**Kick-off: 35 kV, 600 A deadbreak cable connector kit**

Utility crews need a connector that joins one underground cable to a transformer or switch bushing. It is fitted and parted only when dead. We plan 30,000 kits a year at a factory cost of 75 dollars or less. Kits for other cable sizes will follow, and the large tooling should be paid for once.

**It must fit**
- Bushing: IEEE 386 interface 13. Cone 37 mm at the tip, 58.5 mm at the foot, 103 mm long; collar 72.5 mm across and 20.5 mm long. The metal tip has a 5/8-11 UNC thread, 25 mm deep or more.
- Cable: aluminium conductor, 450 kcmil stranded or 500 to 550 kcmil compact, 19.7 mm across at most. Insulation 38.5 to 45.2 mm.
- Earth: 14 AWG drain wire.
- Cabinet: 350 mm along the bushing's axis, 110 mm across between phases.

**Duty**
- 21.1 kV to earth, 60 Hz, 600 A continuous; 150 kV impulse; 25 kA for 10 cycles.
- Air from -40 to +65 C. The vault may flood.
- The outside must be earthed wherever a hand or stick can reach.

**In the field**
- One person fits it with hand tools and grease, pushing with 400 N at most.
- Wrenches are set between 68 and 81 N m.
- Crews cut cables back to within 8 mm either way.
- A hook-stick detector must show whether the connector is dead before any live part is bared. Covers that come off for this need a pull of 50 to 200 N on a 10 mm hook.
- Mass 4 kg at most, since it is held up by hand while it is bolted.

**Design reasoning**

**Getting a wrench to the joint**

The joint must carry 600 A for decades and 25 kA for 10 cycles. An elbow with a sliding contact would need only one arm, but its contact pressure comes from a spring. I prefer a bolted face. The bolt lies on the bushing's axis, so a tool must come from behind. That gives a T: one socket for the bushing, an equal one opposite, and an insulating plug that closes the second socket and tightens the joint.

The plug could carry another bushing cone on its back for a second connector. Its flange already ends 130.1 mm from the centre; another 103 mm, plus 129 mm on the bushing side, makes 362 mm. The cabinet allows 350. I close the plug with a rubber cap instead, and the connector is 311.6 mm long.

**One body, several cables**

The body could grip the cable directly. Its bore would then be about 36.5 mm and would have to drag over a 38 mm lug barrel, and every cable range would need a new large mould. A separate adapter solves both. It is 61 mm across with a 36.5 mm bore. At constant rubber volume it swells to √(61² - 36.5² + 38.5²) = 62.2 mm on the smallest cable and 66.6 mm on the largest. The body's bore is 60 mm, so the fit is 2.2 to 6.6 mm tight. The mouth opens to 67 mm to let the largest one start.

The adapter's lower piece is a conductive stress cone that flares the cable's screen outward on a 50 mm radius. Its black band must touch the earthed mouth, and the sleeve's top must stay inside the live inner shield. Both hold with the adapter 10 mm further in or 15 mm further out. A step in its bore butts on the cut cable screen, so the body cannot push it down the cable.

**Keeping air out of the field**

Air round a crimp would discharge. I surround the lug with a conductive rubber shield whose slot is 30.5 mm wide for a 32 mm spade. It touches the lug and takes its voltage, so the air inside sees no field. The voltage then falls across solid rubber.

I set 8 mm as the least insulation, which means 21.1 / 8 = 2.6 kV/mm on average. The arms have 9.5 mm. In the leg, the shield's rounded lower end has a radius of 36 mm; nearly 10 mm of insulation and an earthed skin bring the leg to 97.3 mm across. Along the greased faces, the path from live to earthed rubber is 72 mm on the adapter and 74 mm on each cone.

The outside could be conductive paint, but a hook stick would scratch through it. A moulded conductive skin, 2.5 to 4 mm thick in the leg, also gives me tabs for the drain wire. The skin is in two pieces, because the 72 mm inner shield has to enter a leg whose mouth is only 60 mm.

All the rubber is EPDM. Silicone would also stay flexible at -40 C, but it costs several times as much, and rubber is most of this product. The cost target settles that.

**The clamped stack**

The current runs from barrel to spade to bushing. The barrel has π/4 × (38² - 20.5²) = 804 mm², or 0.75 A/mm². The spade, 12.7 mm thick with rounded edges, has 395 mm², or 1.5 A/mm². Across its 18 mm hole only 167 mm² remains, but about half the current has entered the bushing by then, which leaves 1.8 A/mm². A 25 kA fault heats the spade by roughly 10 K.

Copper would shrink these sections, but at these sizes a copper lug and plug contact add 0.85 kg. That takes 3.4 kg past the 4 kg limit and costs far more metal. I use aluminium 1350 for the lug, which crimps well, and tin it.

At 81 N m and low friction the clamp reaches 81 / (0.176 × 0.0159) = 29 kN. The stud is narrowest in its thread reliefs, 12.9 mm across: 223 MPa of pull and 95 MPa of twist combine to 277 MPa. That is the yield of 6061-T6, so the stud is 7075-T6, which yields near 500. Each end engages 17.5 mm of full thread. Its collar is 12 mm long, shorter than the spade is thick, so the metal faces close on the spade.

The plug's cone is only 37 mm at the tip. A straight 27 mm contact would leave 5 mm of resin there, against the 8 mm that I keep along its whole shank. A 21.5 mm one leaves nearly 8 mm, but presses on only 109 mm² round the hole: 267 MPa on soft aluminium. So the contact has a 21.7 mm waist behind a 30 mm head. The head bears on about 450 mm², at 64 MPa. Its rim stands 2 mm out of the resin and lies inside the inner shield, where there is no field.

The wrench turns a 25.4 mm hexagon cast into the plug's back. Torque passes through knurls and filled epoxy to the contact; at the contact's knurl the resin carries 2 × 81,000 / (π × 24² × 11) = 8 MPa.

**Finding out whether it is dead**

An aluminium electrode is buried in the leg's insulation, 8.2 mm from the live shield at its closest. It picks up voltage by capacitance, about 1 pF. The hexagon does the same from the plug contact, across 20 mm of resin. A conductive cap earths each until a stick pulls it off. If the leg's test point faced sideways, the connector would be 144 mm across, so it faces the crew, below the plug.

**Making and joining**

At 30,000 a year, moulds pay for the rubber. The outer pieces and caps are injection moulded. The inner shield is compression moulded, which leaves no gate on its live face. Steel cores then hold the shields and electrode while insulation is injected through a port on top and bonds to them. A cover of conductive rubber is then moulded over the port. The sleeve is moulded over the stress cone. The plug is epoxy gelled under pressure round its two inserts. Lug, stud, contact and hexagon are turned from bar; the electrode is cold headed. I buy in bar, wire, compound and grease, but no finished parts.

In the field the greased adapter goes on the cable and the lug is crimped. The body is pushed over both until the barrel's shoulder meets the inner shield; a funnel guides the spade. One socket goes on the bushing, then stud, plug, cap and drain wire follow.

**Check against the brief**

- Length 350 mm: met, 311.6. Width 110 mm: met, 98.1 over the label pad. Mass 4 kg: met, 3.4.
- Bushing: met at the nominal sizes, with sockets 2 mm smaller across than the cone. The standard's limits must be gauged before tooling.
- Cable range: met; the barrel's bore is 20.5 mm and the adapter is tight at both ends of the range. Cut-back of 8 mm either way: met for the lug as drawn, with 10 in and 15 out. Crimping lengthens the barrel and has 7 mm of that to use, so its growth must be measured before the cut-back is fixed.
- Drain wire: met, 2.5 mm holes.
- Wrench torque: met by calculation for the stud at 81 N m, with 277 MPa against nearly 500. Not shown for the spade: it beds in at the hole's edge, where I estimate 140 MPa and 1350-H14 yields near 100. The clamp at 68 N m and high friction must be worked out, and clamp loss over heat cycles must be tested. If too little is left, the spade needs a harder alloy or the stack a spring washer. Only friction, in the threads and on the clamped faces, locks the joint.
- 600 A: densities are modest. I estimate 25 microohms, hence 9 W; temperature rise is to be tested.
- 25 kA, 150 kV impulse, flooding and -40 to +65 C: to be tested. The electrode's rim is the most stressed rubber.
- Earthed outside: met, with both caps on and the drain wire connected. The fill port alone would leave a 9 mm spot of insulation bare, and a stick would scratch through paint here too, so a cover of conductive rubber, 2.5 mm thick on top, is bonded over it and to the skin all round.
- Push of 400 N: to be tested; I estimate 320 N for the adapter and 250 N for the body on the largest cable. The push onto the bushing has still to be estimated.
- Detector reading: to be tested.
- Cap pull of 50 to 200 N: missed by greased caps, at about 25 N plus suction. Dry ones are estimated at 70 to 170 N, to be tested, but beside a greased plug nobody can count on fitting them dry. Doubling the 25 N would also double the dry pull, to as much as 340 N, so the instructions have both caps greased at every fitting. Before release both need stronger snaps, shown by test to hold 50 N greased without suction and to let go below 200 N with it. How deep the snaps must be is still to be found by trial, and the model has the weaker ones. The 10 mm hook fits both eyes, whose holes are 14 and 12.7 mm.
- Cost of 75 dollars: not costed; material, machine time and tooling must be added up before moulds are ordered. EPDM, aluminium and the shared body serve it.

Nothing here can put out an arc. The connector must never be opened live.

design.py (build123d, millimetres) builds the pieces and their assembly, and ends with product, the parts list, where each made piece names the folder of its shop programs. Its other words: bodies: what moves as one, the first standing still; joins: how the copies of a body hold; joints: a tree, each at 0 in the pose drawn; after: joints that move first; holds_by: the pair that keeps a setting, or hand, or load; stops: copies that meet at the end of a range; order: each copy with the way it comes from, and how far; show: about six seconds of the product at work; stands: false if it is held, hung or bolted down; comes_out: pulls right out; part_of: the larger machine; in_place: wound, tied or threaded where it sits; yearly: how many are made in a year; spec: the ratings, loads, sizes and flows of such a product; tools: tool points with their payload.

FILE: design.py
"""35 kV, 600 A deadbreak T-body connector kit, put together without its cable and bushing."""

from functools import cache
from math import radians, tan

from build123d import *


# All shields, both caps, the port cover and the stress cone are carbon-loaded, conductive EPDM
# Both pieces of the adapter are 50 Shore A, so that it slides on the largest cable by hand; the other rubber is 60 to 65
STRETCH = 2  # the sockets are this much smaller across than what they seal on
CUFF_STRETCH = 1.5  # the same for the thin cuffs and the spade's slot
KV = 35
CORE_DRAFT, DRILL_POINT = tan(radians(0.5)), tan(radians(20))

# IEEE 386 interface 13 (35 kV, 600 A): the cone of plug and bushing, and its 5/8-11 UNC thread.
# It is not the 25 kV cone D, whose 76 collar is as wide as the outside of this crossbar.
# The cone's sizes are approximate, without the standard's limits
CONE_TIP_D, CONE_FOOT_D, CONE_L, CONE_ROOT = 37, 58.5, 103, 3
FLANGE_D, FLANGE_L = 72.5, 20.5
SPADE_GAP = 13.2
THREAD_D, PITCH = 15.875, 2.309
TIP_X = SPADE_GAP / 2
SEAT_X = TIP_X + CONE_L
CUFF_R = (FLANGE_D - CUFF_STRETCH) / 2

# Housing: x along the crossbar, z down the leg from the crossbar's axis
BAR_R, BAR_END = 38, 129
LEG_R = 97.3 / 2
CHEEK_Z, CHEEK_TOP, CHEEK_ANGLE = -24, 12, 20  # the leg tapers into the crossbar
SEAM_Z, SHOULDER_Z, NECK_Z, MOUTH_Z = -218.5, -236.5, -265, -298.5
TAPER_R, NECK_R, LEG_BLEND = 44, 36.25, 3
PORT_D, PORT_BORE, PORT_TOP = 19, 9, 40.5  # the insulation is injected here
PORT_COVER_D = 26
TAB, TAB_HOLE, TAB_HOLE_AT = 17, 2.5, 5.5  # earth tabs for a 14 AWG drain wire
TAB_T = 6
LABEL_W, LABEL_H, LABEL_CORNER, LABEL_Z, LABEL_RISE = 32, 74, 3, -158, 0.8
SHIELD_T = 2.5
CROTCH_BLEND, RIM_BLEND = 6, 2  # the earthed shield turns no sharp edge to the insulation
SPIGOT_TOP, SPIGOT_TIP, SPIGOT_PRESS = SEAM_Z + 8, 0.9, 0.4  # the entrance shield laps flush in a rebate of the leg
INSULATION_END = -258
BORE_R = 30  # on its cable the adapter swells to between 62.2 and 66.6 across
MOUTH_R, MOUTH_LEAD = 33.5, 7  # a lead-in that takes the adapter on the largest cable
LINING_R = LEG_R - SHIELD_T

# Cable adapter, from the line where sleeve and stress cone meet
ADAPTER_D, SLEEVE_L, SLEEVE_NOSE = 61, 111, 3
BAND_SEAM_Z, BAND_SEAM = -20, 0.25
TAIL_ROOT_D, TAIL_ROOT_Z, TAIL_END_D, TAIL_END_Z = 47, -28, 44.5, -63
ADAPTER_BORE, TAIL_BORE = 36.5, 38.5  # for cable insulation of 38.5 to 45.2 and its screen
SCREEN_STEP = -38  # butts on the cut cable screen, so that the housing cannot push the adapter down the cable
FLARE_Z, FLARE_R, FLARE_BLEND = -20, 27, 50
AXIS_Z = 337  # set by the cable's cut-back; both screens stay closed with the adapter 10 further in or 15 further out
ADAPTER_IN = 10  # from there to the step in the inner shield

# Lug, from the middle of its hole
SPADE_W, SPADE_TOP, SPADE_CHAMFER, SPADE_BLEND, LUG_HOLE = 32, 16, 8.5, 6, 18
SPADE_T, SPADE_LEAD = 12.7, 1.5
BARREL_D, BARREL_TOP, BARREL_END, BARREL_EDGE = 38, -27, -132, 1.5
BARREL_BORE, BARREL_DEPTH = 20.5, 95  # 450 kcmil stranded or 500 to 550 kcmil compact

# Inner shield round the lug
INNER_T, INNER_END = 3, -186
INNER_ARM_R, INNER_ARM_END = 25.5, 36
NOSE_T, NOSE_INSIDE, NOSE_OUTSIDE = 6, 1, 3  # its three ends curl off the greased faces into solid insulation
CHAMBER_R, CHAMBER_TAPER_Z, ROOF_R = 27, -47, 20
CHAMBER_Z = SLEEVE_L - TAIL_END_Z - AXIS_Z + ADAPTER_IN
FUNNEL_W, FUNNEL_Z = 24, -19

# Test point: its face from the leg's axis, the cap and collar from that face
TEST_Z, TEST_FACE, TEST_FOOT_D = -155, 50.5, 42
TEST_CAP_D, TEST_CAP_SKIRT, TEST_CAP_L, TEST_CROWN_R = 36, 16.5, 21, 11
TEST_EYE_AT, TEST_EYE_R, TEST_EYE_HOLE, TEST_EYE_T = 31, 14, 14, 6
COLLAR_D, COLLAR_BORE, COLLAR_L = 32.5, 26, 12
CATCH_FROM, CATCH_TO, CATCH_DEPTH = 2.5, 7, 0.8
ELECTRODE_D, ELECTRODE_L, ELECTRODE_HEAD_D, ELECTRODE_HEAD_L, ELECTRODE_PROUD = 9, 23.5, 20, 3, 4  # couples about 1 pF
ELECTRODE_BORE, ELECTRODE_DEPTH = 5, 14  # sits tight on a pin of the mould while the insulation is injected
TEST_CAP_BORE, TEST_CAP_FLOOR = 31.5, 18.5  # the floor stays clear of the electrode
WIPER_BORE, WIPER_T = 8.5, 1.5

# Stud: the collar is 1.2 x the threads' pitch diameter; they are drawn plain at their crests
STUD_L, STUD_COLLAR_L, STUD_LAND_L, STUD_POINT = 57, 12, 7.5, 1.5
STUD_COLLAR_D = LUG_HOLE - 0.2  # as large as passes through the spade
RELIEF_L, RELIEF_DEPTH, RELIEF_R = 3.5, 1.5, 1  # each thread ends in a relief, so that bushing and plug run free until they clamp the spade
THREAD_FROM = STUD_COLLAR_L / 2 + RELIEF_L
THREAD_ALLOWANCE = 0.08  # both threads are cut this much under size, to be class 2A once tinned

# Plug inserts: the contact from its face, the hex insert from the plug's back
CONTACT_D, CONTACT_L, CONTACT_DOME = 27, 80, 10  # ends 20 mm from the hex insert, to which it couples about 1 pF
CONTACT_FACE_D, CONTACT_HEAD_L = 30, 4.5  # a coned head, not the epoxy, bears on the spade
CONTACT_PROUD = 2  # the head's rim stands clear of the resin, which would be too thin to cast round it
WAIST_D, WAIST_END, WAIST_ROOT, WAIST_BLEND = 21.5, 34, 1.5, 10  # widens with the cone and keeps 8 of resin over it
CONTACT_KNURL_D, CONTACT_KNURL = 24, (16, 27)  # lies inside the inner shield, out of the field
TAP_DEPTH, TAP_DRILL, TAP_DRILL_DEPTH = 27, 13.5, 34
ANCHOR_W, ANCHOR_DEPTH = 4, 1.5  # a groove that keys the hex insert in the epoxy
HEX_AF, HEX_FROM, HEX_TO, HEX_CHAMFER = 25.4, 10, 17, 1.2  # takes a 1 inch socket
HEX_CORNERS_D, HEX_BASE_D, HEX_BASE_L, HEX_NECK_D, HEX_NECK_FROM = 29, 28, 4, 22, 8
HEX_BURIED, HEX_DOME = 24, 6
HEX_KNURL = (-13, -1)

# Plug cap, from its mouth
CAP_D, CAP_SKIRT, CAP_CROWN, CAP_L = 83.5, 26, 52, 78.5
CAP_CONE_R, CAP_CROWN_R = 36.5, 23.5
CAP_EYE_AT, CAP_EYE_R, CAP_EYE_HOLE, CAP_EYE_T = 61.5, 20, 12.7, 10
CAP_BORE = 75.5  # the plug stretches the cuff under it to 77.4
BOSS_MOUTH_D, BOSS_LIP_D, BOSS_T, BOSS_CLEAR = 29.5, 26, 2.5, 1.5
VENT_D, VENT_L = 3, 18


def section(*corners):
    """A face in the XZ plane; a corner is (x, z), or (x, z, radius) if it is rounded."""
    with BuildSketch(Plane.XZ) as sketch:
        with BuildLine():
            Polyline([corner[:2] for corner in corners], close=True)
        make_face()
        for x, z, radius in (corner for corner in corners if len(corner) == 3):
            fillet(sketch.vertices().sort_by_distance((x, z, 0))[0], radius)
    return sketch.sketch.face()


def both_ends(corners):
    """The corners of one half, followed by their mirror images in x."""
    return [*corners, *[(-x, *rest) for x, *rest in reversed(corners)]]


def cheek(radius):
    """The corners that close a leg of this radius inside the crossbar."""
    return (radius, CHEEK_Z), (radius - (CHEEK_TOP - CHEEK_Z) * tan(radians(CHEEK_ANGLE)), CHEEK_TOP), (0, CHEEK_TOP)


def catch(radius):
    """The corners of the groove in the test point's collar, and of the ridge in its cap."""
    floor = radius - CATCH_DEPTH
    return (CATCH_FROM, radius), (CATCH_FROM + 2, floor), (CATCH_TO - 2 * CATCH_DEPTH, floor), (CATCH_TO, radius)


def pulling_eye(root_x, root_r, tip_x, tip_r, hole_x, hole_d, thickness):
    """The flat web by which a stick pulls a cap off."""
    with BuildPart() as eye:
        with BuildSketch(Plane.XZ):
            with BuildLine():
                nose = CenterArc((tip_x - tip_r, 0), tip_r, 0, 180, mode=Mode.PRIVATE)
                flank = PointArcTangentLine((root_x, root_r), nose, Side.LEFT)
                x, z, _ = flank @ 1
                ThreePointArc((x, z), (tip_x, 0), (x, -z))
                Polyline((x, -z), (root_x, -root_r), (root_x, root_r))
            make_face()
            with Locations((hole_x, 0)):
                Circle(hole_d / 2, mode=Mode.SUBTRACT)
        extrude(amount=thickness / 2, both=True)
        fillet(eye.faces().filter_by(Axis.Y).edges().filter_by(lambda e: e.center().X > root_x + 1), 1.5)
    return eye.part


def crossbar_lining():
    """The corners (x, radius) inside one arm of the outer shield, with the draft of its core."""
    start = LEG_R + CROTCH_BLEND
    return [(start, CUFF_R - (SEAT_X - start) * CORE_DRAFT), (SEAT_X, CUFF_R), (BAR_END, CUFF_R), (BAR_END, 0)]


def leg_lining():
    """The corners (radius, z) inside the outer shield's leg: the rebate, then the draft of its core."""
    knee, *top = cheek(LINING_R - (CHEEK_Z - SPIGOT_TOP) * CORE_DRAFT)
    return [(0, SEAM_Z), (LEG_R - SHIELD_T / 2, SEAM_Z), (LINING_R + SPIGOT_TIP, SPIGOT_TOP), (LINING_R, SPIGOT_TOP), (*knee, 10), *top]


@cache
def shield_room():
    """The inside of the outer shield."""
    with BuildPart() as room:
        revolve(section(*both_ends(crossbar_lining())), Axis.X)
        revolve(section(*leg_lining()), Axis.Z)
        fillet(room.edges(Select.NEW), CROTCH_BLEND)
        with BuildSketch():
            Circle(PORT_BORE / 2)
        extrude(amount=PORT_TOP)
        fillet(room.edges(Select.NEW), RIM_BLEND)
        with BuildSketch(Plane.YZ), Locations((0, TEST_Z)):
            Circle(COLLAR_BORE / 2)
        extrude(amount=TEST_FACE + COLLAR_L)
        fillet(room.edges(Select.NEW), RIM_BLEND)
    return room.part


def on_socket(x):
    """The corner (x, radius) on a socket's cone."""
    return x, (CONE_TIP_D - STRETCH + (CONE_FOOT_D - CONE_TIP_D) * (x - TIP_X) / CONE_L) / 2


@cache
def sockets():
    """Both IEEE 386 interface 13 sockets and the gap for the spade between them."""
    half = [on_socket(TIP_X), (*on_socket(SEAT_X), CONE_ROOT), (SEAT_X, CUFF_R), (BAR_END, CUFF_R), (BAR_END, 0)]
    with BuildPart() as room:
        revolve(section(*both_ends(half)), Axis.X)
    return room.part


@cache
def inner_shield_form():
    """The inner shield before it is hollowed; each end is a thick, fully rounded nose, to keep the field low."""
    with BuildPart() as form:
        seat, chamber, nose = BORE_R + INNER_T, CHAMBER_R + INNER_T, BORE_R + NOSE_T
        revolve(section((0, INNER_END + NOSE_T), (BORE_R, INNER_END + NOSE_T), (BORE_R, INNER_END, NOSE_INSIDE),
                        (nose - 2, INNER_END, NOSE_OUTSIDE), (nose, INNER_END + 7, 20), (nose, INNER_END + 15, 30), (seat, INNER_END + 30),
                        (seat, CHAMBER_Z + 10, 30), (chamber, CHAMBER_Z + 25), (chamber, CHAMBER_TAPER_Z, 30),
                        (ROOF_R, BARREL_TOP / 2), (0, BARREL_TOP / 2)), Axis.Z)
        root = INNER_ARM_END - INNER_T
        arm = [(INNER_ARM_END - 7, INNER_ARM_R, 30), (INNER_ARM_END, INNER_ARM_R - 0.7, NOSE_OUTSIDE),
               (*on_socket(INNER_ARM_END), NOSE_INSIDE), on_socket(root), (root, 0)]
        revolve(section(*both_ends(arm)), Axis.X)
    return form.part


@cache
def lug_chamber():
    """The leg's bore, whose step stops the adapter and whose roof stops the lug.
    A funnel leads the spade into the slot, which grips its edges and so takes its voltage."""
    with BuildPart() as room:
        for z, width in ((BARREL_TOP, FUNNEL_W), (FUNNEL_Z, SPADE_GAP), (0, SPADE_GAP)):
            with BuildSketch(Plane.XY.offset(z)):
                RectangleRounded(width, SPADE_W - CUFF_STRETCH, 1)
        loft(ruled=True)
        revolve(section((0, MOUTH_Z), (BORE_R, MOUTH_Z), (BORE_R, CHAMBER_Z - 2), (CHAMBER_R, CHAMBER_Z + 1),
                        (CHAMBER_R, CHAMBER_TAPER_Z), (ROOF_R, BARREL_TOP), (0, BARREL_TOP)), Axis.Z)
    return room.part


@cache
def shield_form():
    """The outer shield before it is hollowed."""
    with BuildPart() as shield:
        revolve(section((-BAR_END, 0), (-BAR_END, BAR_R, 1), (BAR_END, BAR_R, 1), (BAR_END, 0)), Axis.X)
        revolve(section((0, SEAM_Z), (LEG_R, SEAM_Z, 0.5), *cheek(LEG_R)), Axis.Z)
        fillet(shield.edges(Select.NEW), LEG_BLEND)
        # Fill port
        revolve(section((0, BAR_R - 2), (PORT_D / 2 + 1, BAR_R - 2), (PORT_D / 2 - 2, PORT_TOP, 1.5), (0, PORT_TOP)), Axis.Z)
        # Earth tabs
        with BuildSketch(Plane.XZ):
            with Locations((LEG_R, -BAR_R)):
                Polygon((-2, 2), (-2, -TAB - 2), (TAB + 2, 2), align=None)
                with Locations((TAB_HOLE_AT, -TAB_HOLE_AT)):
                    Circle(TAB_HOLE / 2, mode=Mode.SUBTRACT)
            mirror(about=Plane.YZ)
        extrude(amount=TAB_T / 2, both=True)
        # Label pad
        with BuildPart():
            with BuildSketch(Plane.XZ), Locations((0, LABEL_Z)):
                RectangleRounded(LABEL_W, LABEL_H, LABEL_CORNER)
            extrude(amount=2 * LEG_R)
            with BuildSketch():
                Circle(LEG_R + LABEL_RISE)
            extrude(amount=SEAM_Z, mode=Mode.INTERSECT)
        # Test point: a flared foot, and a collar with a groove for the cap
        r = COLLAR_D / 2
        collar = section((-8, 0), (-8, TEST_FOOT_D / 2 + 1), (-2, TEST_FOOT_D / 2 - 1), (0, TEST_CAP_D / 2), (0, r),
                         *catch(r), (COLLAR_L - 4, r), (COLLAR_L, r - 1.75), (COLLAR_L, 0))
        revolve(Pos(TEST_FACE, 0, TEST_Z) * collar, Axis((0, 0, TEST_Z), (1, 0, 0)))
    return shield.part


def make_outer_shield():
    with BuildPart() as shield:
        add(shield_form())
        add(shield_room(), mode=Mode.SUBTRACT)
    return shield.part


def make_port_cover():
    """Moulded over the filled port and onto the outer shield, which earths it."""
    with BuildPart() as cover:
        r, foot, top = PORT_COVER_D / 2, BAR_R - 3, PORT_TOP + SHIELD_T
        revolve(section((0, foot), (r, foot), (r - 3.5, top, 1.5), (0, top)), Axis.Z)
        add(shield_form(), mode=Mode.SUBTRACT)
    return cover.part


def entrance_lining():
    """The corners of the face between entrance shield and insulation, rounded where it leaves the bore."""
    return [(BORE_R, NECK_Z), (BORE_R, INSULATION_END, 1), (BORE_R + 4, INSULATION_END, 3),
            (LINING_R, SHOULDER_Z + 10, 20), (LINING_R, SPIGOT_TOP)]


@cache
def make_entrance_shield():
    with BuildPart() as entrance:
        spigot = LEG_R - SHIELD_T / 2 + SPIGOT_PRESS  # presses on the outer shield, which earths it
        revolve(section(*entrance_lining(), (LINING_R + SPIGOT_TIP, SPIGOT_TOP), (spigot, SEAM_Z), (LEG_R, SEAM_Z, 0.5),
                        (LEG_R, SHOULDER_Z, 1), (TAPER_R, SHOULDER_Z, 0.5), (NECK_R, NECK_Z, 3), (NECK_R, MOUTH_Z, 1),
                        (MOUTH_R, MOUTH_Z, 1), (BORE_R, MOUTH_Z + MOUTH_LEAD, 2)), Axis.Z)
    return entrance.part


def make_inner_shield():
    with BuildPart() as shield:
        add(inner_shield_form())
        add(sockets(), mode=Mode.SUBTRACT)
        add(lug_chamber(), mode=Mode.SUBTRACT)
    return shield.part


@cache
def electrode_form():
    """The test electrode without its bore."""
    with BuildPart() as form:
        head, stem = ELECTRODE_HEAD_D / 2, ELECTRODE_D / 2
        revolve(section((0, 0), (0, head, 1), (ELECTRODE_HEAD_L, head, 1), (ELECTRODE_HEAD_L, stem, 0.5),
                        (ELECTRODE_L, stem, 0.5), (ELECTRODE_L, 0)), Axis.X)
    return form.part


def make_test_electrode():
    with BuildPart() as electrode:
        add(electrode_form())
        with Locations(Plane.YZ.offset(ELECTRODE_L)):
            Hole(ELECTRODE_BORE / 2, ELECTRODE_DEPTH)
    return electrode.part


ELECTRODE_AT = Pos(TEST_FACE + COLLAR_L + ELECTRODE_PROUD - ELECTRODE_L, 0, TEST_Z)


def make_insulation():
    with BuildPart() as insulation:
        add(shield_room())
        split(bisect_by=Plane.XY.offset(SPIGOT_TOP))
        revolve(section((0, NECK_Z), *entrance_lining(), (0, SPIGOT_TOP)), Axis.Z)
        for room in (inner_shield_form(), sockets(), lug_chamber(), ELECTRODE_AT * electrode_form()):
            add(room, mode=Mode.SUBTRACT)
    return insulation.part


def test_cap_room():
    # A ridge snaps into the collar's groove, and a soft lip wipes the electrode's stem and earths it
    bore, wiper, edge, floor = TEST_CAP_BORE / 2, WIPER_BORE / 2, COLLAR_L + 1, TEST_CAP_FLOOR
    with BuildPart() as room:
        revolve(section((0, 0), (0, bore + 1), (2, bore), *catch(bore), (TEST_CAP_SKIRT - 1.5, bore, 2), (floor, TEST_CROWN_R - 1, 6),
                        (floor, wiper + WIPER_T, 0.5), (edge, wiper + WIPER_T), (edge, wiper + 0.7), (edge + 1.2, wiper),
                        (floor, wiper, 0.5), (floor, 0)), Axis.X)
    return room.part


def make_test_cap():
    with BuildPart() as cap:
        r = TEST_CAP_D / 2
        revolve(section((0, 0), (0, r, 1), (TEST_CAP_SKIRT, r, 4), (TEST_CAP_L, TEST_CROWN_R, 8), (TEST_CAP_L, 0)), Axis.X)
        add(pulling_eye(TEST_CAP_SKIRT - 2.5, r - 1, TEST_EYE_AT + TEST_EYE_R, TEST_EYE_R, TEST_EYE_AT, TEST_EYE_HOLE, TEST_EYE_T))
        add(test_cap_room(), mode=Mode.SUBTRACT)
    return cap.part


def lug_outline():
    """The corners (radius, z) of the lug as it is turned, from the spade's tip down."""
    spade, barrel = SPADE_W / 2, BARREL_D / 2
    return [(0, SPADE_TOP), (spade - SPADE_CHAMFER, SPADE_TOP, SPADE_BLEND), (spade, SPADE_TOP - SPADE_CHAMFER, SPADE_BLEND),
            (spade, BARREL_TOP), (barrel, BARREL_TOP, BARREL_EDGE), (barrel, BARREL_END, BARREL_EDGE), (0, BARREL_END)]


def make_lug():
    with BuildPart() as lug:
        revolve(section(*lug_outline()), Axis.Z)
        # Spade
        with BuildSketch(Plane.XY.offset(BARREL_TOP)), GridLocations(SPADE_T + BARREL_D, 0, 2, 1):
            Rectangle(BARREL_D, BARREL_D)
        extrude(amount=SPADE_TOP - BARREL_TOP, mode=Mode.SUBTRACT)
        with BuildSketch(Plane.XZ):
            with Locations((SPADE_T / 2, SPADE_TOP)):
                Polygon((0, 0), (-SPADE_LEAD, 0), (0, -SPADE_LEAD), align=None)
            mirror(about=Plane.YZ)
        extrude(amount=SPADE_W / 2, both=True, mode=Mode.SUBTRACT)
        with Locations(Plane.YZ):
            Hole(LUG_HOLE / 2)
        # Bore with a lead-in for the strands
        bore, floor = BARREL_BORE / 2, BARREL_END + BARREL_DEPTH
        revolve(section((0, BARREL_END), (bore + BARREL_EDGE, BARREL_END), (bore, BARREL_END + BARREL_EDGE),
                        (bore, floor), (0, floor + bore * DRILL_POINT)), Axis.Z, mode=Mode.SUBTRACT)
    return lug.part


def stud_outline():
    """The corners (x, radius) of half the stud, from its collar to its end."""
    end, crest = STUD_L / 2, THREAD_D / 2
    floor = crest - RELIEF_DEPTH
    relief = (STUD_COLLAR_L / 2, floor, RELIEF_R), (THREAD_FROM - RELIEF_DEPTH, floor, RELIEF_R), (THREAD_FROM, crest)
    return [(STUD_LAND_L / 2, STUD_COLLAR_D / 2), (STUD_COLLAR_L / 2, crest), *relief, (end - STUD_POINT, crest), (end, crest - STUD_POINT)]


def make_stud():
    """Both ends 5/8-11 UNC; the collar centres the spade and tapers toward both threads."""
    with BuildPart() as stud:
        revolve(section(*both_ends([*stud_outline(), (STUD_L / 2, 0)])), Axis.X)
    return stud.part


def anchor_groove(x, r):
    """The corners of the groove that begins at x in an insert of radius r."""
    return (x, r), (x, r - ANCHOR_DEPTH), (x + ANCHOR_W, r - ANCHOR_DEPTH), (x + ANCHOR_W, r)


def contact_outline():
    """The corners (x, radius) of the plug contact from its head to its dome; the waist keys it in the epoxy."""
    knurl = [(x, CONTACT_KNURL_D / 2, WAIST_BLEND) for x in CONTACT_KNURL]
    return [(CONTACT_PROUD, CONTACT_FACE_D / 2), (CONTACT_HEAD_L, WAIST_D / 2, WAIST_ROOT), *knurl,
            (WAIST_END, CONTACT_D / 2, WAIST_BLEND), (CONTACT_L, CONTACT_D / 2, CONTACT_DOME)]


@cache
def contact_form():
    """The plug contact before it is drilled."""
    with BuildPart() as form:
        revolve(section((0, 0), (0, CONTACT_FACE_D / 2), *contact_outline(), (CONTACT_L, 0)), Axis.X)
    return form.part


def make_plug_contact():
    with BuildPart() as contact:
        add(contact_form())
        thread, drill = THREAD_D / 2, TAP_DRILL / 2
        revolve(section((0, 0), (0, thread), (TAP_DEPTH, thread), (TAP_DEPTH, drill), (TAP_DRILL_DEPTH, drill),
                        (TAP_DRILL_DEPTH + drill * DRILL_POINT, 0)), Axis.X, mode=Mode.SUBTRACT)
    return contact.part


@cache
def make_hex_insert():
    with BuildPart() as insert:
        base, neck, corners = HEX_BASE_D / 2, HEX_NECK_D / 2, HEX_CORNERS_D / 2
        revolve(section((-HEX_BURIED, 0), (-HEX_BURIED, base, HEX_DOME), *anchor_groove(HEX_KNURL[0] - ANCHOR_W, base),
                        (HEX_BASE_L, base), (HEX_NECK_FROM, neck), (HEX_FROM, neck, 0.5), (HEX_FROM, corners - HEX_CHAMFER),
                        (HEX_FROM + HEX_CHAMFER, corners), (HEX_TO - HEX_CHAMFER, corners), (HEX_TO, corners - HEX_CHAMFER), (HEX_TO, 0)), Axis.X)
        with BuildSketch(Plane.YZ.offset(HEX_FROM)):
            Circle(HEX_CORNERS_D)
            RegularPolygon(HEX_AF / 2, 6, major_radius=False, rotation=30, mode=Mode.SUBTRACT)
        extrude(amount=HEX_TO - HEX_FROM, mode=Mode.SUBTRACT)
    return insert.part


CONTACT_AT = Pos((SPADE_T - SPADE_GAP) / 2, 0, 0)
HEX_AT = Pos(CONE_L + FLANGE_L, 0, 0)


def make_plug_body():
    """The contact's head caps the tip; behind it, 8 or more of resin covers the live metal."""
    with BuildPart() as body:
        front, back = CONTACT_AT.position.X + CONTACT_PROUD, CONE_L + FLANGE_L
        front_d = CONE_TIP_D + (CONE_FOOT_D - CONE_TIP_D) * front / CONE_L
        revolve(section((front, 0), (front, front_d / 2, 2.5), (CONE_L, CONE_FOOT_D / 2, CONE_ROOT),
                        (CONE_L, FLANGE_D / 2, 1.5), (back, FLANGE_D / 2, 1.5), (back, 0)), Axis.X)
        add(CONTACT_AT * contact_form(), mode=Mode.SUBTRACT)
        add(HEX_AT * make_hex_insert(), mode=Mode.SUBTRACT)
    return body.part


def plug_cap_room():
    skirt, pocket, floor = CAP_BORE / 2, HEX_CORNERS_D / 2, HEX_TO + BOSS_CLEAR
    with BuildPart() as room:
        inside = section((-CAP_SKIRT, 0), (-CAP_SKIRT, skirt + 2), (6 - CAP_SKIRT, skirt), (0, skirt), (0, skirt - 5),
                         (HEX_TO, pocket + 7, 1), (HEX_TO, pocket + BOSS_T + 0.3, 1), (BOSS_CLEAR, pocket + BOSS_T, 0.5),
                         (BOSS_CLEAR, BOSS_MOUTH_D / 2), (HEX_NECK_FROM, BOSS_LIP_D / 2, 3), (HEX_FROM + 3, pocket, 4),
                         (floor - BOSS_CLEAR, pocket), (floor, pocket - 2), (floor, 0))
        revolve(Pos(CAP_SKIRT, 0, 0) * inside, Axis.X)
        # Two grooves let the air out until the last 6 mm of the skirt seal
        with BuildSketch(Plane.YZ), GridLocations(CAP_BORE, 0, 2, 1):
            Circle(VENT_D / 2)
        extrude(amount=VENT_L)
    return room.part


def make_plug_cap():
    with BuildPart() as cap:
        r = CAP_D / 2
        revolve(section((0, 0), (0, r, 1), (CAP_SKIRT + 1, r, 3), (CAP_SKIRT + 3.5, CAP_CONE_R, 3),
                        (CAP_CROWN, CAP_CROWN_R, 3), (CAP_CROWN, 0)), Axis.X)
        add(pulling_eye(CAP_SKIRT, r - 0.5, CAP_L, CAP_EYE_R, CAP_EYE_AT, CAP_EYE_HOLE, CAP_EYE_T))
        add(plug_cap_room(), mode=Mode.SUBTRACT)
    return cap.part


def flare():
    """The corners of the bonded face between stress cone and sleeve, which leaves the bore on a tangent."""
    bore = ADAPTER_BORE / 2
    return (bore, SCREEN_STEP + 1), (bore, FLARE_Z, FLARE_BLEND), (FLARE_R, 0, 3), (ADAPTER_D / 2, 0)


def make_stress_cone():
    with BuildPart() as cone:
        r = ADAPTER_D / 2
        seam = (r, BAND_SEAM_Z), (r - BAND_SEAM, BAND_SEAM_Z)
        revolve(section(*flare(), *seam, (r - BAND_SEAM, TAIL_ROOT_Z, 1.5), (TAIL_ROOT_D / 2, TAIL_ROOT_Z, 2.5),
                        (TAIL_END_D / 2, TAIL_END_Z, 1), (TAIL_BORE / 2, TAIL_END_Z, 1), (TAIL_BORE / 2, SCREEN_STEP)), Axis.Z)
    return cone.part


def make_adapter_sleeve():
    with BuildPart() as sleeve:
        revolve(section((0, SCREEN_STEP), *flare(), (ADAPTER_D / 2, SLEEVE_L, SLEEVE_NOSE), (0, SLEEVE_L)), Axis.Z)
        Hole(ADAPTER_BORE / 2)
    return sleeve.part


HOUSING_AT = Pos(0, 0, AXIS_Z)
PLUG_AT = HOUSING_AT * Pos(TIP_X, 0, 0)
ADAPTER_AT = Pos(0, 0, -TAIL_END_Z)
CAP_X = SEAT_X + FLANGE_L - CAP_SKIRT

if __name__ == "__main__":
    assembly = Compound(children=[
        HOUSING_AT * make_outer_shield(),  # Outer shield-1
        HOUSING_AT * make_entrance_shield(),  # Entrance shield-1
        HOUSING_AT * make_inner_shield(),  # Inner shield-1
        HOUSING_AT * make_insulation(),  # Insulation-1
        HOUSING_AT * make_port_cover(),  # Port cover-1
        HOUSING_AT * ELECTRODE_AT * make_test_electrode(),  # Test electrode-1
        HOUSING_AT * Pos(TEST_FACE, 0, TEST_Z) * make_test_cap(),  # Test cap-1
        HOUSING_AT * make_lug(),  # Lug-1
        HOUSING_AT * make_stud(),  # Stud-1
        PLUG_AT * make_plug_body(),  # Plug body-1
        PLUG_AT * CONTACT_AT * make_plug_contact(),  # Plug contact-1
        PLUG_AT * HEX_AT * make_hex_insert(),  # Hex insert-1
        HOUSING_AT * Pos(CAP_X, 0, 0) * make_plug_cap(),  # Plug cap-1
        ADAPTER_AT * make_stress_cone(),  # Stress cone-1
        ADAPTER_AT * make_adapter_sleeve(),  # Adapter sleeve-1
    ])

BLACK_EPDM = {"material": "rubber EPDM", "finish": "black rubber"}
TEST_CAP_OFF, CAP_OFF, PLUG_OFF, STUD_OUT, CABLE_OUT = 50, 290, 16 * 360, 183, 330
UNC = {"d": THREAD_D, "pitch": PITCH}

product = {
    "name": "35 kV 600 A deadbreak T-body connector kit",
    "yearly": 30000,
    "pieces": {
        "Outer shield": {"folder": "outer_shield", **BLACK_EPDM},
        "Entrance shield": {"folder": "entrance_shield", **BLACK_EPDM},
        "Inner shield": {"folder": "inner_shield", **BLACK_EPDM},
        "Insulation": {"folder": "insulation", "material": "rubber EPDM", "finish": "#55555a rubber"},
        "Port cover": {"folder": "port_cover", **BLACK_EPDM},
        "Test electrode": {"folder": "test_electrode", "material": "aluminium 1350", "finish": "aluminium"},
        "Test cap": {"folder": "test_cap", **BLACK_EPDM},
        # Temper H14, which bears the clamp and still crimps; the barrel is drawn before crimping
        "Lug": {"folder": "lug", "material": "aluminium 1350", "finish": "tin"},
        "Stud": {"folder": "stud", "material": "aluminium 7075-T6", "finish": "tin",
                 "threads": [{"male": True, **UNC, "from": [s * STUD_L / 2, 0, 0], "to": [s * THREAD_FROM, 0, 0]} for s in (1, -1)]},
        "Plug body": {"folder": "plug_body", "material": "cast epoxy", "finish": "black plastic"},
        "Plug contact": {"folder": "plug_contact", "material": "aluminium 6061-T6", "finish": "aluminium",
                         "threads": [{"male": False, **UNC, "from": [0, 0, 0], "to": [TAP_DEPTH, 0, 0]}]},
        "Hex insert": {"folder": "hex_insert", "material": "aluminium 6061-T6", "finish": "aluminium"},
        "Plug cap": {"folder": "plug_cap", **BLACK_EPDM},
        "Stress cone": {"folder": "stress_cone", **BLACK_EPDM},
        "Adapter sleeve": {"folder": "adapter_sleeve", "material": "rubber EPDM", "finish": "#55555a rubber"},
    },
    "bodies": {
        "housing": ["Outer shield-1", "Entrance shield-1", "Inner shield-1", "Insulation-1", "Test electrode-1", "Port cover-1"],
        "test cap": ["Test cap-1"],
        "plug cap": ["Plug cap-1"],
        "stud": ["Stud-1"],
        "plug": ["Plug body-1", "Plug contact-1", "Hex insert-1"],
        "adapter": ["Stress cone-1", "Adapter sleeve-1"],
        "lug": ["Lug-1"],
    },
    "joins": [
        *[["Insulation-1", insert, "overmould"] for insert in ("Outer shield-1", "Entrance shield-1", "Inner shield-1", "Test electrode-1")],
        ["Port cover-1", "Outer shield-1", "overmould"],
        ["Port cover-1", "Insulation-1", "overmould"],
        ["Plug body-1", "Plug contact-1", "overmould"],
        ["Plug body-1", "Hex insert-1", "overmould"],
        ["Adapter sleeve-1", "Stress cone-1", "overmould"],
    ],
    "joints": [
        {"name": "test cap", "type": "slide", "on": "housing", "moves": "test cap", "at": [TEST_FACE, 0, AXIS_Z + TEST_Z],
         "axis": [1, 0, 0], "range": [0, TEST_CAP_OFF], "comes_out": True, "holds_by": ["Test cap-1", "Outer shield-1"]},
        # Held by its skirt on the housing and also by its snap behind the hexagon
        {"name": "plug cap", "type": "slide", "on": "housing", "moves": "plug cap", "at": [BAR_END, 0, AXIS_Z],
         "axis": [1, 0, 0], "range": [0, CAP_OFF], "comes_out": True, "holds_by": ["Plug cap-1", "Outer shield-1"]},
        {"name": "stud", "type": "slide", "on": "housing", "moves": "stud", "at": [0, 0, AXIS_Z],
         "axis": [1, 0, 0], "range": [0, STUD_OUT], "comes_out": True, "after": {"plug cap": CAP_OFF, "plug": PLUG_OFF}},
        {"name": "plug", "type": "screw", "on": "stud", "moves": "plug", "at": [TIP_X, 0, AXIS_Z],
         "axis": [1, 0, 0], "pitch": PITCH, "range": [0, PLUG_OFF], "comes_out": True, "after": {"plug cap": CAP_OFF}},
        # The adapter is stretched and the lug crimped on the cable, so they move as one; the stud pins the lug
        {"name": "adapter", "type": "slide", "on": "housing", "moves": "adapter", "at": [0, 0, AXIS_Z + MOUTH_Z],
         "axis": [0, 0, -1], "range": [-ADAPTER_IN, CABLE_OUT], "comes_out": True, "holds_by": ["Adapter sleeve-1", "Insulation-1"]},
        {"name": "lug", "type": "slide", "on": "housing", "moves": "lug", "at": [0, 0, AXIS_Z + BARREL_TOP],
         "axis": [0, 0, -1], "range": [0, CABLE_OUT], "comes_out": True, "holds_by": "hand",
         "after": {"plug cap": CAP_OFF, "plug": PLUG_OFF, "stud": STUD_OUT, "adapter": CABLE_OUT}},
    ],
    "stops": [{"joint": "plug", "at": 0, "between": ["Plug contact-1", "Lug-1"]},
              {"joint": "adapter", "at": -ADAPTER_IN, "between": ["Adapter sleeve-1", "Inner shield-1"]},
              {"joint": "lug", "at": 0, "between": ["Lug-1", "Inner shield-1"]}],
    "order": [
        {"put": ["Outer shield-1"]},
        {"put": ["Inner shield-1"], "from": [0, 0, -1], "travel": 250},
        {"put": ["Entrance shield-1"], "from": [0, 0, -1], "travel": 20},
        {"put": ["Test electrode-1"], "from": [1, 0, 0], "travel": 30},
        {"put": ["Insulation-1"], "in_place": "poured"},
        {"put": ["Port cover-1"], "from": [0, 0, 1], "travel": 20},
        {"put": ["Test cap-1"], "from": [1, 0, 0], "travel": TEST_CAP_OFF},
        {"put": ["Lug-1"], "from": [0, 0, -1], "travel": 480},
        {"group": "adapter", "steps": [{"put": ["Stress cone-1"]}, {"put": ["Adapter sleeve-1"], "from": [0, 0, 1], "travel": 30}]},
        {"put": ["@adapter"], "from": [0, 0, -1], "travel": 450},
        {"put": ["Stud-1"], "from": [1, 0, 0], "travel": STUD_OUT},
        {"group": "plug", "steps": [{"put": ["Plug contact-1", "Hex insert-1"]}, {"put": ["Plug body-1"], "in_place": "poured"}]},
        {"put": ["@plug"], "from": [1, 0, 0], "travel": 220},
        {"put": ["Plug cap-1"], "from": [1, 0, 0], "travel": CAP_OFF},
    ],
    "show": [
        {"move": {"test cap": TEST_CAP_OFF}, "seconds": 0.5},
        {"move": {"test cap": 0, "plug cap": CAP_OFF}, "seconds": 0.7},
        {"move": {"plug": PLUG_OFF}, "seconds": 1},
        {"move": {"stud": STUD_OUT}, "seconds": 0.7},
        {"move": {"adapter": CABLE_OUT, "lug": CABLE_OUT}, "seconds": 1},
        {"move": {"adapter": 0, "lug": 0}, "seconds": 1},
        {"move": {"stud": 0}, "seconds": 0.7},
        {"move": {"plug": 0}, "seconds": 1},
        {"move": {"plug cap": 0}, "seconds": 0.6},
    ],
    "stands": False,
    "part_of": "underground cable circuit, on the bushing of a transformer or switch",
    "spec": {
        # 35 kV is the class, 21.1 kV the voltage to earth; it is sealed only on its bushing and cable
        "volts": 1000 * KV, "amps": 600, "hz": 60, "ka": 25, "bil_kv": 150, "watts_lost": 9, "ip": 68,
        "size": [311.8, 97.3, None], "grams": 3400,
        # The spade's hole is that of an M16 lug, on the wide side, and takes the collar of the 5/8 inch stud
        "mates": [["Insulation-1", "IEEE 386 interface 13 socket", [-SEAT_X, 0, AXIS_Z], [-1, 0, 0]],
                  ["Plug body-1", "IEEE 386 interface 13 cone"], ["Stud-1", "5/8-11"], ["Lug-1", "lug M16"]],
        "swap": {"pull": [1, 0, 0], "grip": "Outer shield-1", "release": "plug", "live": False, "tools": True},
        "loads": [{"joint": "plug", "newton_metres": 81}],
    },
}
